**Product**
A clear 20 mL crimp-top headspace vial for gas chromatography.

**Who needs it and why**
Laboratories test liquids and solids for volatile compounds. They part-fill a vial, crimp it shut and load it into an autosampler. The sampler heats it and draws vapour through the closure. Each vial is normally used once.

**Volume**
10 million a year.

**Must fit**
- Samplers and racks for the 23 x 75 mm trade size: body 22.7 to 23.2 mm, height 75 to 75.5 mm, holes 23.5 to 24 mm.
- Crimp 20 finish: flange 20 mm across and 3.6 mm high, neck 16.5 mm at most, bore 12.6 mm with a lead-in of 0.5 mm or more.
- Aluminium caps 20.1 to 20.4 mm inside and 7.5 mm deep, with a 3 mm rubber septum. The closure weighs 1.8 g and is sold separately.
- Crimper jaws and grippers: 3 mm clear height below the flange's edge.

**Targets**
- Hold 20 mL below the neck.
- Keep a 15 mL fill clear of a needle reaching 25 mm below the rim.
- Weigh under 17 g empty.
- Stand on a 10° slope, open or capped, empty or filled.

**Loads and duty**
- The samplers' pressure limit is 4.1 bar gauge. The vial must survive three times that and stay gas-tight at the limit.
- The crimper puts up to 150 N on the mouth, pulling against the flange.

**Environment**
- Freezer at -40 °C, oven at up to 200 °C, then out to room air.
- Water, ethanol, methanol and acetone; autoclaving at 121 °C.
- Nothing may leach into the sample. The contents must be visible and must pour out fully.

**Our shop**
We make general laboratory ware: glass blowing, pressing and tube working, kilns, plastics moulding, machining and printing. Suppliers provide glass, resins, metal parts and rubber goods.

---

**What the vial has to survive**

The trade size and the crimp finish fix the outline. Wall, floor, heel, shoulder and the shape of the sealing face are mine to choose.

Three loads matter. Gas at 4.1 bar (0.41 MPa) pushes on the wall and floor, with a threefold margin asked. The same gas lifts the septum: out to a 15.8 mm sealing circle that is 0.41 × π/4 × 15.8² = 80 N. The crimper adds 150 N, but it presses on the mouth and pulls under the flange, so that force closes within the finish and does not pass down to the base.

Glass that has been handled carries fine scratches. I allow it 40 MPa in short loading, a figure that burst tests must support.

**Which clear material takes 200 °C and acetone**

Mouldable clear plastics such as polypropylene and cyclic olefin soften below 200 °C, and polyethersulfone, which stands the heat, is attacked by acetone, so the vial is glass. Soda-lime glass is the common choice for bottles, but it expands about 9 × 10⁻⁶ per kelvin. If its surface is 50 K colder than the rest on leaving the oven, the stress is 72,000 × 9 × 10⁻⁶ × 50 / 0.78 = 42 MPa, past my allowance. Borosilicate glass 3.3 gives 64,000 × 3.3 × 10⁻⁶ × 50 / 0.8 = 13 MPa. It also gives up very little to water or solvents. I choose it, clear and uncoated.

**Tube or mould**

Ten million a year would pay for either blowing in a mould or converting drawn tube. For a blown vial I would plan on about 2 mm of wall, because the glass spreads unevenly. That leaves a 19 mm room and only about 18 mL below the neck, so it misses the capacity.

Drawn tube comes with an even wall and a smooth inside. I take tube 23 mm across with a 1.2 mm wall, and the body keeps both sizes untouched. The hoop stress is 0.41 × 10.9 / 1.2 = 3.7 MPa, so hoop stress does not set the wall. Mass limits it from above: 1.5 mm would add more than 2.5 g to the 15.9 g vial and break the 17 g limit.

**The floor is the critical place**

A hemispherical end would carry pressure best but would not stand. A flat floor with sharp corners stands well but bends hard at its edge. I use a rounded heel of 3.5 mm outside and 3.3 mm inside. The inner arc's centre lies higher, so the glass stays at least 1.5 mm thick around the bend and thins to the wall's 1.2 mm above it.

The floor is 1.6 mm thick, measured upright. Treated as a disc clamped at 8 mm radius, it sees 0.75 × 0.41 × 8² / 1.6² = 7.7 MPa. The heel gives a little, so I estimate 9.5 MPa, or 29 MPa at three times the pressure. That is inside the allowance.

A truly flat base would rock on any high spot at its centre. I dish it upwards by 1 mm, which leaves a standing ring 16 mm across. Large 10 mm radii blend the dish in. On its slope the floor measures about 1.54 mm square to the surface.

**Standing up against bursting**

A rounder heel would shorten the floor's span but narrow the standing ring. With 4.5 mm the ring shrinks to 14 mm and the capped, empty vial tips at a little over 9°, short of the 10° slope, and a rack does not hold the vial all the time. The 3.5 mm heel passes, but over its wider span a floor of the tube's own 1.2 mm would see about 51 MPa at three times the pressure. So the floor is thicker than the tube, which brings the stress to 51 × (1.2 / 1.6)² = 29 MPa. No tool reaches the inside while the tube's end is closed, so forming trials must show that this much glass gathers across the floor and round the heel.

**Room for vapour, and a way out for the liquid**

The shoulder falls at 20° from the neck to the body. Its cone takes 1.2 mm of height, or 4.4 mm with the curves at its ends, so most of the length stays full-width room. A flat shoulder would hold back drops when the vial is upended; the slope drains them to the bore. The shoulder keeps the 1.2 mm wall.

The foot of the neck lies 8.5 mm below the rim. That leaves 4.9 mm below the flange's edge for jaws and gripper, 3.8 mm of it above the curve into the shoulder.

The neck is 16.2 mm outside, 0.3 mm under its limit to allow for forming. Its wall is 1.8 mm, which is what the tube supplies when it is squeezed in: the tube's section is π × 21.8 × 1.2 = 82 mm², the neck's π × 14.4 × 1.8 = 81 mm².

**A narrow land for the septum**

A flat top across the whole flange is the simple choice. With 0.4 mm edges it would give a land of about 137 mm², and the 150 N would press it at 1.1 MPa. Gas reaching its outer edge would lift with 119 N, leaving about 0.2 MPa, less than the gas pressure. It could leak.

I bevel the top outside 16 mm at 30°. Between its rounded edges the land is then 0.93 mm wide, with an area of 43 mm². If the folded skirt keeps the full 150 N, the land sees 150 / 43 = 3.5 MPa, and (150 - 80) / 43 = 1.6 MPa remains at full gas pressure. The rubber also beds onto the bevel, which takes some of this. The bevel centres the cap as it goes on.

Inside the land, a 0.5 mm chamfer at 45° guides a pipette tip into the 12.6 mm bore.

**Holding the crimp**

With the septum squeezed by 20%, the cap has 7.5 - 2.4 - 3.6 = 1.5 mm of skirt left to fold. The flange overhangs the neck by 1.9 mm, so the fold fits. The underside slopes at 20°, which deepens the flange to 4.2 mm at its root. Crimp and three times the gas, 150 + 3 × 80 = 390 N, shear that root at 390 / (π × 16.2 × 4.2) = 1.8 MPa. Even with all the pull at the flange's edge, they bend it at only 6 × 390 × 1.9 / (π × 16.2 × 4.2²) = 5.0 MPa. A 1.2 mm radius joins it to the neck.

**Forming, in order**

The only bought item is the drawn tube. Its end is heated in the flame, and rollers shape the shoulder, neck and flange round a plug. The bore is straight so that the plug withdraws, and extra glass is gathered for the flange. The vial is then parted from the tube in the flame, and its base is closed, with extra glass gathered for the floor and heel, and shaped on a pad.

Annealing at about 560 °C with slow cooling removes the forming stress. The wall thickens gradually into the neck, and the 1.2 mm radius eases the step to the flange. Cameras gauge the flange, bore and height, and the vials are packed. There is nothing to assemble.

**Check against the brief**

- **Trade size:** met at nominal, 23 x 75.5 mm. The height sits at its upper limit, so forming must run to +0 / -0.5 mm. The body has 0.25 mm a side in the smallest hole.
- **Crimp 20 finish:** met, with a 20 x 3.6 mm flange, 16.2 mm neck, 12.6 mm bore and 0.5 mm lead-in. The lead-in's chamfer is drawn at its lower limit, so forming may only widen it.
- **Caps:** met at nominal. The tightest cap leaves 0.05 mm a side, so the flange may grow by less than 0.1 mm.
- **Jaw room:** met, 3.8 mm from the flange's edge down to the start of the shoulder's curve.
- **Capacity:** met, 21.3 mL below the neck and 22.4 mL brimful.
- **Needle clearance:** met cold; 15 mL lies 28.3 mm below the rim. Hot, it is missed with some solvents: the 3.3 mm to spare is 1.1 mL, so a fill that swells by over 7% reaches the needle, as ethanol does at about 80 °C. Such fills must be smaller, and the largest for each solvent and temperature has to be worked out before release.
- **Mass:** met, 7.15 cm³ × 2.23 = 15.9 g.
- **10° slope:** met. Capped and empty is the worst case: its centre of gravity is about 41.3 mm up, so it stands to atan(8 / 41.3) = 11.0°. Open and empty it stands to atan(8 / 37.3) = 12.1°; capped with 10 mL, to almost 14°.
- **Three times 4.1 bar:** to be tested, once forming trials give the full floor and heel. The estimate is 29 MPa against 40, but a floor that came out at 1.3 mm would reach about 43 MPa. The glass has no relief, so work that may exceed the limit needs a venting cap.
- **Gas-tight at 4.1 bar:** to be tested with crimped closures, hot and cold.
- **Crimping at 150 N:** to be tested with the same closures; the worked stresses are low, 3.5 MPa on the land and, with three times the gas added, 5.0 MPa at the flange's root.
- **Temperature and chemicals:** to be tested, from the -40 °C freezer to the 200 °C oven and in the 121 °C autoclave, chiefly the move from oven to room air and what a sample picks up from the glass.
- **Visible contents, full pouring:** met by clear glass and the sloped shoulder, but for the film that wets the inside.

design.py (build123d, millimetres) builds the pieces and their assembly, and ends with product, the parts list, where each made piece names the folder of its shop programs. Its other words: bodies: what moves as one, the first standing still; order: each copy with the way it comes from, and how far; yearly: how many are made in a year; spec: the ratings, loads, sizes and flows of such a product.

FILE: design.py
from math import radians, tan

from build123d import *


# Body
HEIGHT = 75.5
BODY_D = 23
WALL = 1.2

# Base, thicker than the tube's wall: the round heel bears the pressure, the dish leaves a ring to stand on
FLOOR = 1.6
HEEL_R = 3.5
HEEL_INNER_R = 3.3  # keeps the glass at least 1.5 thick round the heel
DISH_DEPTH = 1
DISH_D = 11
DISH_CROWN_D = 4
DISH_R = 10

# Shoulder
SHOULDER_DEPTH = 8.5  # from the rim to the foot of the neck
SHOULDER_ANGLE = 20
SHOULDER_R = 3
NECK_R = 1.5

# Standard crimp 20 neck, with a bevelled top
FLANGE_D = 20
FLANGE_H = 3.6
NECK_D = 16.2
BORE_D = 12.6
LAND_D = 16  # the septum seals on the flat between the rounded edges of bevel and lead-in
BEVEL_ANGLE = 30
LEAD_IN = 0.5
LEAD_IN_ANGLE = 45
UNDERSIDE_ANGLE = 20  # the cap's skirt folds under it
UNDERSIDE_R = 1.2
EDGE_R = 0.4


def drop(outer_d, inner_d, angle):
    """Height of a cone between two diameters."""
    return (outer_d - inner_d) / 2 * tan(radians(angle))


MOUTH_D = BORE_D + 2 * LEAD_IN
FLANGE_Z = HEIGHT - FLANGE_H
NECK_Z = HEIGHT - SHOULDER_DEPTH
SHOULDER_Z = NECK_Z - drop(BODY_D, NECK_D, SHOULDER_ANGLE)
ROOM_D = BODY_D - 2 * WALL
ROOM_Z = SHOULDER_Z - WALL * tan(radians(90 - SHOULDER_ANGLE) / 2)

# Corners of the half section, from the axis to the land: (r, z, radius of the rounding)
OUTSIDE = [
    (0, DISH_DEPTH, 0),
    (DISH_CROWN_D / 2, DISH_DEPTH, DISH_R),
    (DISH_D / 2, 0, DISH_R),
    (BODY_D / 2, 0, HEEL_R),
    (BODY_D / 2, SHOULDER_Z, SHOULDER_R),
    (NECK_D / 2, NECK_Z, NECK_R),
    (NECK_D / 2, FLANGE_Z - drop(FLANGE_D, NECK_D, UNDERSIDE_ANGLE), UNDERSIDE_R),
    (FLANGE_D / 2, FLANGE_Z, EDGE_R),
    (FLANGE_D / 2, HEIGHT - drop(FLANGE_D, LAND_D, BEVEL_ANGLE), EDGE_R),
    (LAND_D / 2, HEIGHT, EDGE_R),
]
INSIDE = [
    (0, FLOOR + DISH_DEPTH, 0),
    (DISH_CROWN_D / 2, FLOOR + DISH_DEPTH, DISH_R),
    (DISH_D / 2, FLOOR, DISH_R),
    (ROOM_D / 2, FLOOR, HEEL_INNER_R),
    (ROOM_D / 2, ROOM_Z, SHOULDER_R - WALL),
    (BORE_D / 2, ROOM_Z + drop(ROOM_D, BORE_D, SHOULDER_ANGLE), NECK_R + WALL),
    (BORE_D / 2, HEIGHT - drop(MOUTH_D, BORE_D, LEAD_IN_ANGLE), EDGE_R),
    (MOUTH_D / 2, HEIGHT, EDGE_R),
]


def make_vial():
    corners = OUTSIDE + INSIDE[::-1]
    with BuildPart() as vial:
        with BuildSketch(Plane.XZ) as half_section:
            Polygon(*[(r, z) for r, z, _ in corners], align=None)
            for r, z, radius in corners:
                if radius:
                    fillet(half_section.vertices().sort_by_distance((r, z, 0))[0], radius)
        revolve(axis=Axis.Z)
    return vial.part


if __name__ == "__main__":
    assembly = Compound(children=[
        Location((0, 0, 0)) * make_vial(),  # Vial-1
    ])

# Where fingers, the pipette and the cap meet the glass
AT_BODY = [BODY_D / 2, 0, 2 * HEIGHT / 3]
AT_MOUTH = [0, 0, HEIGHT]
AT_FLANGE = [FLANGE_D / 2, 0, FLANGE_Z]

product = {
    "name": "Crimp-top glass headspace vial, 20 mL",
    "yearly": 10_000_000,
    "pieces": {"Vial": {"folder": "vial", "material": "borosilicate glass 3.3", "finish": "clear"}},
    "bodies": {"vial": ["Vial-1"]},
    "order": [{"put": ["Vial-1"]}],
    "spec": {
        "size": [BODY_D, BODY_D, HEIGHT],
        "grams": 15.9,
        "mates": [["Vial-1", "crimp 20 neck"]],
        "wetted": ["Vial-1"],
        "meets": ["water", "ethanol", "methanol", "acetone", "autoclave"],
        "range_c": [-60, 230],  # the glass alone; a silicone septum ends at 200
        "bar": 4.1,  # capped; the glass has no relief, so overpressure needs a venting cap
        "loads": [
            {"in": "Vial-1", "bar": 4.1},
            {"on": "Vial-1", "newtons": 150, "way": [0, 0, -1], "at": AT_MOUTH},
        ],
        # Cap, septum, pipette, tools and trays are other ware, sold apart from the vial
        "acts": [
            {"act": "lift", "mate": "vial tray", "grip": "Vial-1", "at": AT_BODY,
             "by": ["weight"], "curve": [[0, 0], [1, 0.16], [80, 0.16]], "source": "worked"},
            {"act": "fill with 10 mL", "mate": "pipette tip", "hold": "Vial-1", "at": AT_MOUTH,
             "by": [], "curve": [[0, 0], [20, 0]], "source": "worked"},
            {"act": "lay the cap on", "mate": "crimp 20 cap", "hold": "Vial-1", "at": AT_MOUTH,
             "by": ["weight"], "curve": [[0, -0.02], [4, -0.02], [4.2, 0]], "source": "worked"},
            # Degrees at the tool's handles against the hand's squeeze; done twice, a quarter turn apart
            {"act": "crimp with the capping tool", "mate": "crimp 20 cap", "hold": "Vial-1", "at": AT_MOUTH,
             "by": ["capping tool", "squeeze of the cap's rubber", "folding of the cap's skirt"],
             "curve": [[0, 5], [10, 15], [18, 60], [22, 100]], "source": "estimated"},
            # Degrees against N mm; a good crimp does not slip
            {"act": "twist to check the crimp", "mate": "crimp 20 cap", "hold": "Vial-1", "at": AT_FLANGE,
             "by": ["friction"], "curve": [[0, 0], [2, 150]], "source": "estimated"},
            {"act": "lift the filled vial into and out of the sampler", "mate": "sampler tray",
             "grip": "Vial-1", "at": AT_BODY, "by": ["weight"],
             "curve": [[0, 0], [1, 0.27], [40, 0.27]], "source": "worked"},
            {"act": "decap", "mate": "decapper for crimp 20 cap", "hold": "Vial-1", "at": AT_MOUTH,
             "by": ["decapping tool"], "curve": [[0, 5], [10, 15], [16, 50], [22, 10]], "source": "estimated"},
            # Degrees of tilt against N mm; 10 mL runs out between 80 and 100 degrees
            {"act": "pour", "mate": "waste beaker", "grip": "Vial-1", "at": AT_BODY, "by": ["weight"],
             "curve": [[0, 0], [30, 2.7], [70, 4.7], [80, 4.4], [95, 2.2], [120, 1.8]], "source": "worked"},
        ],
    },
}
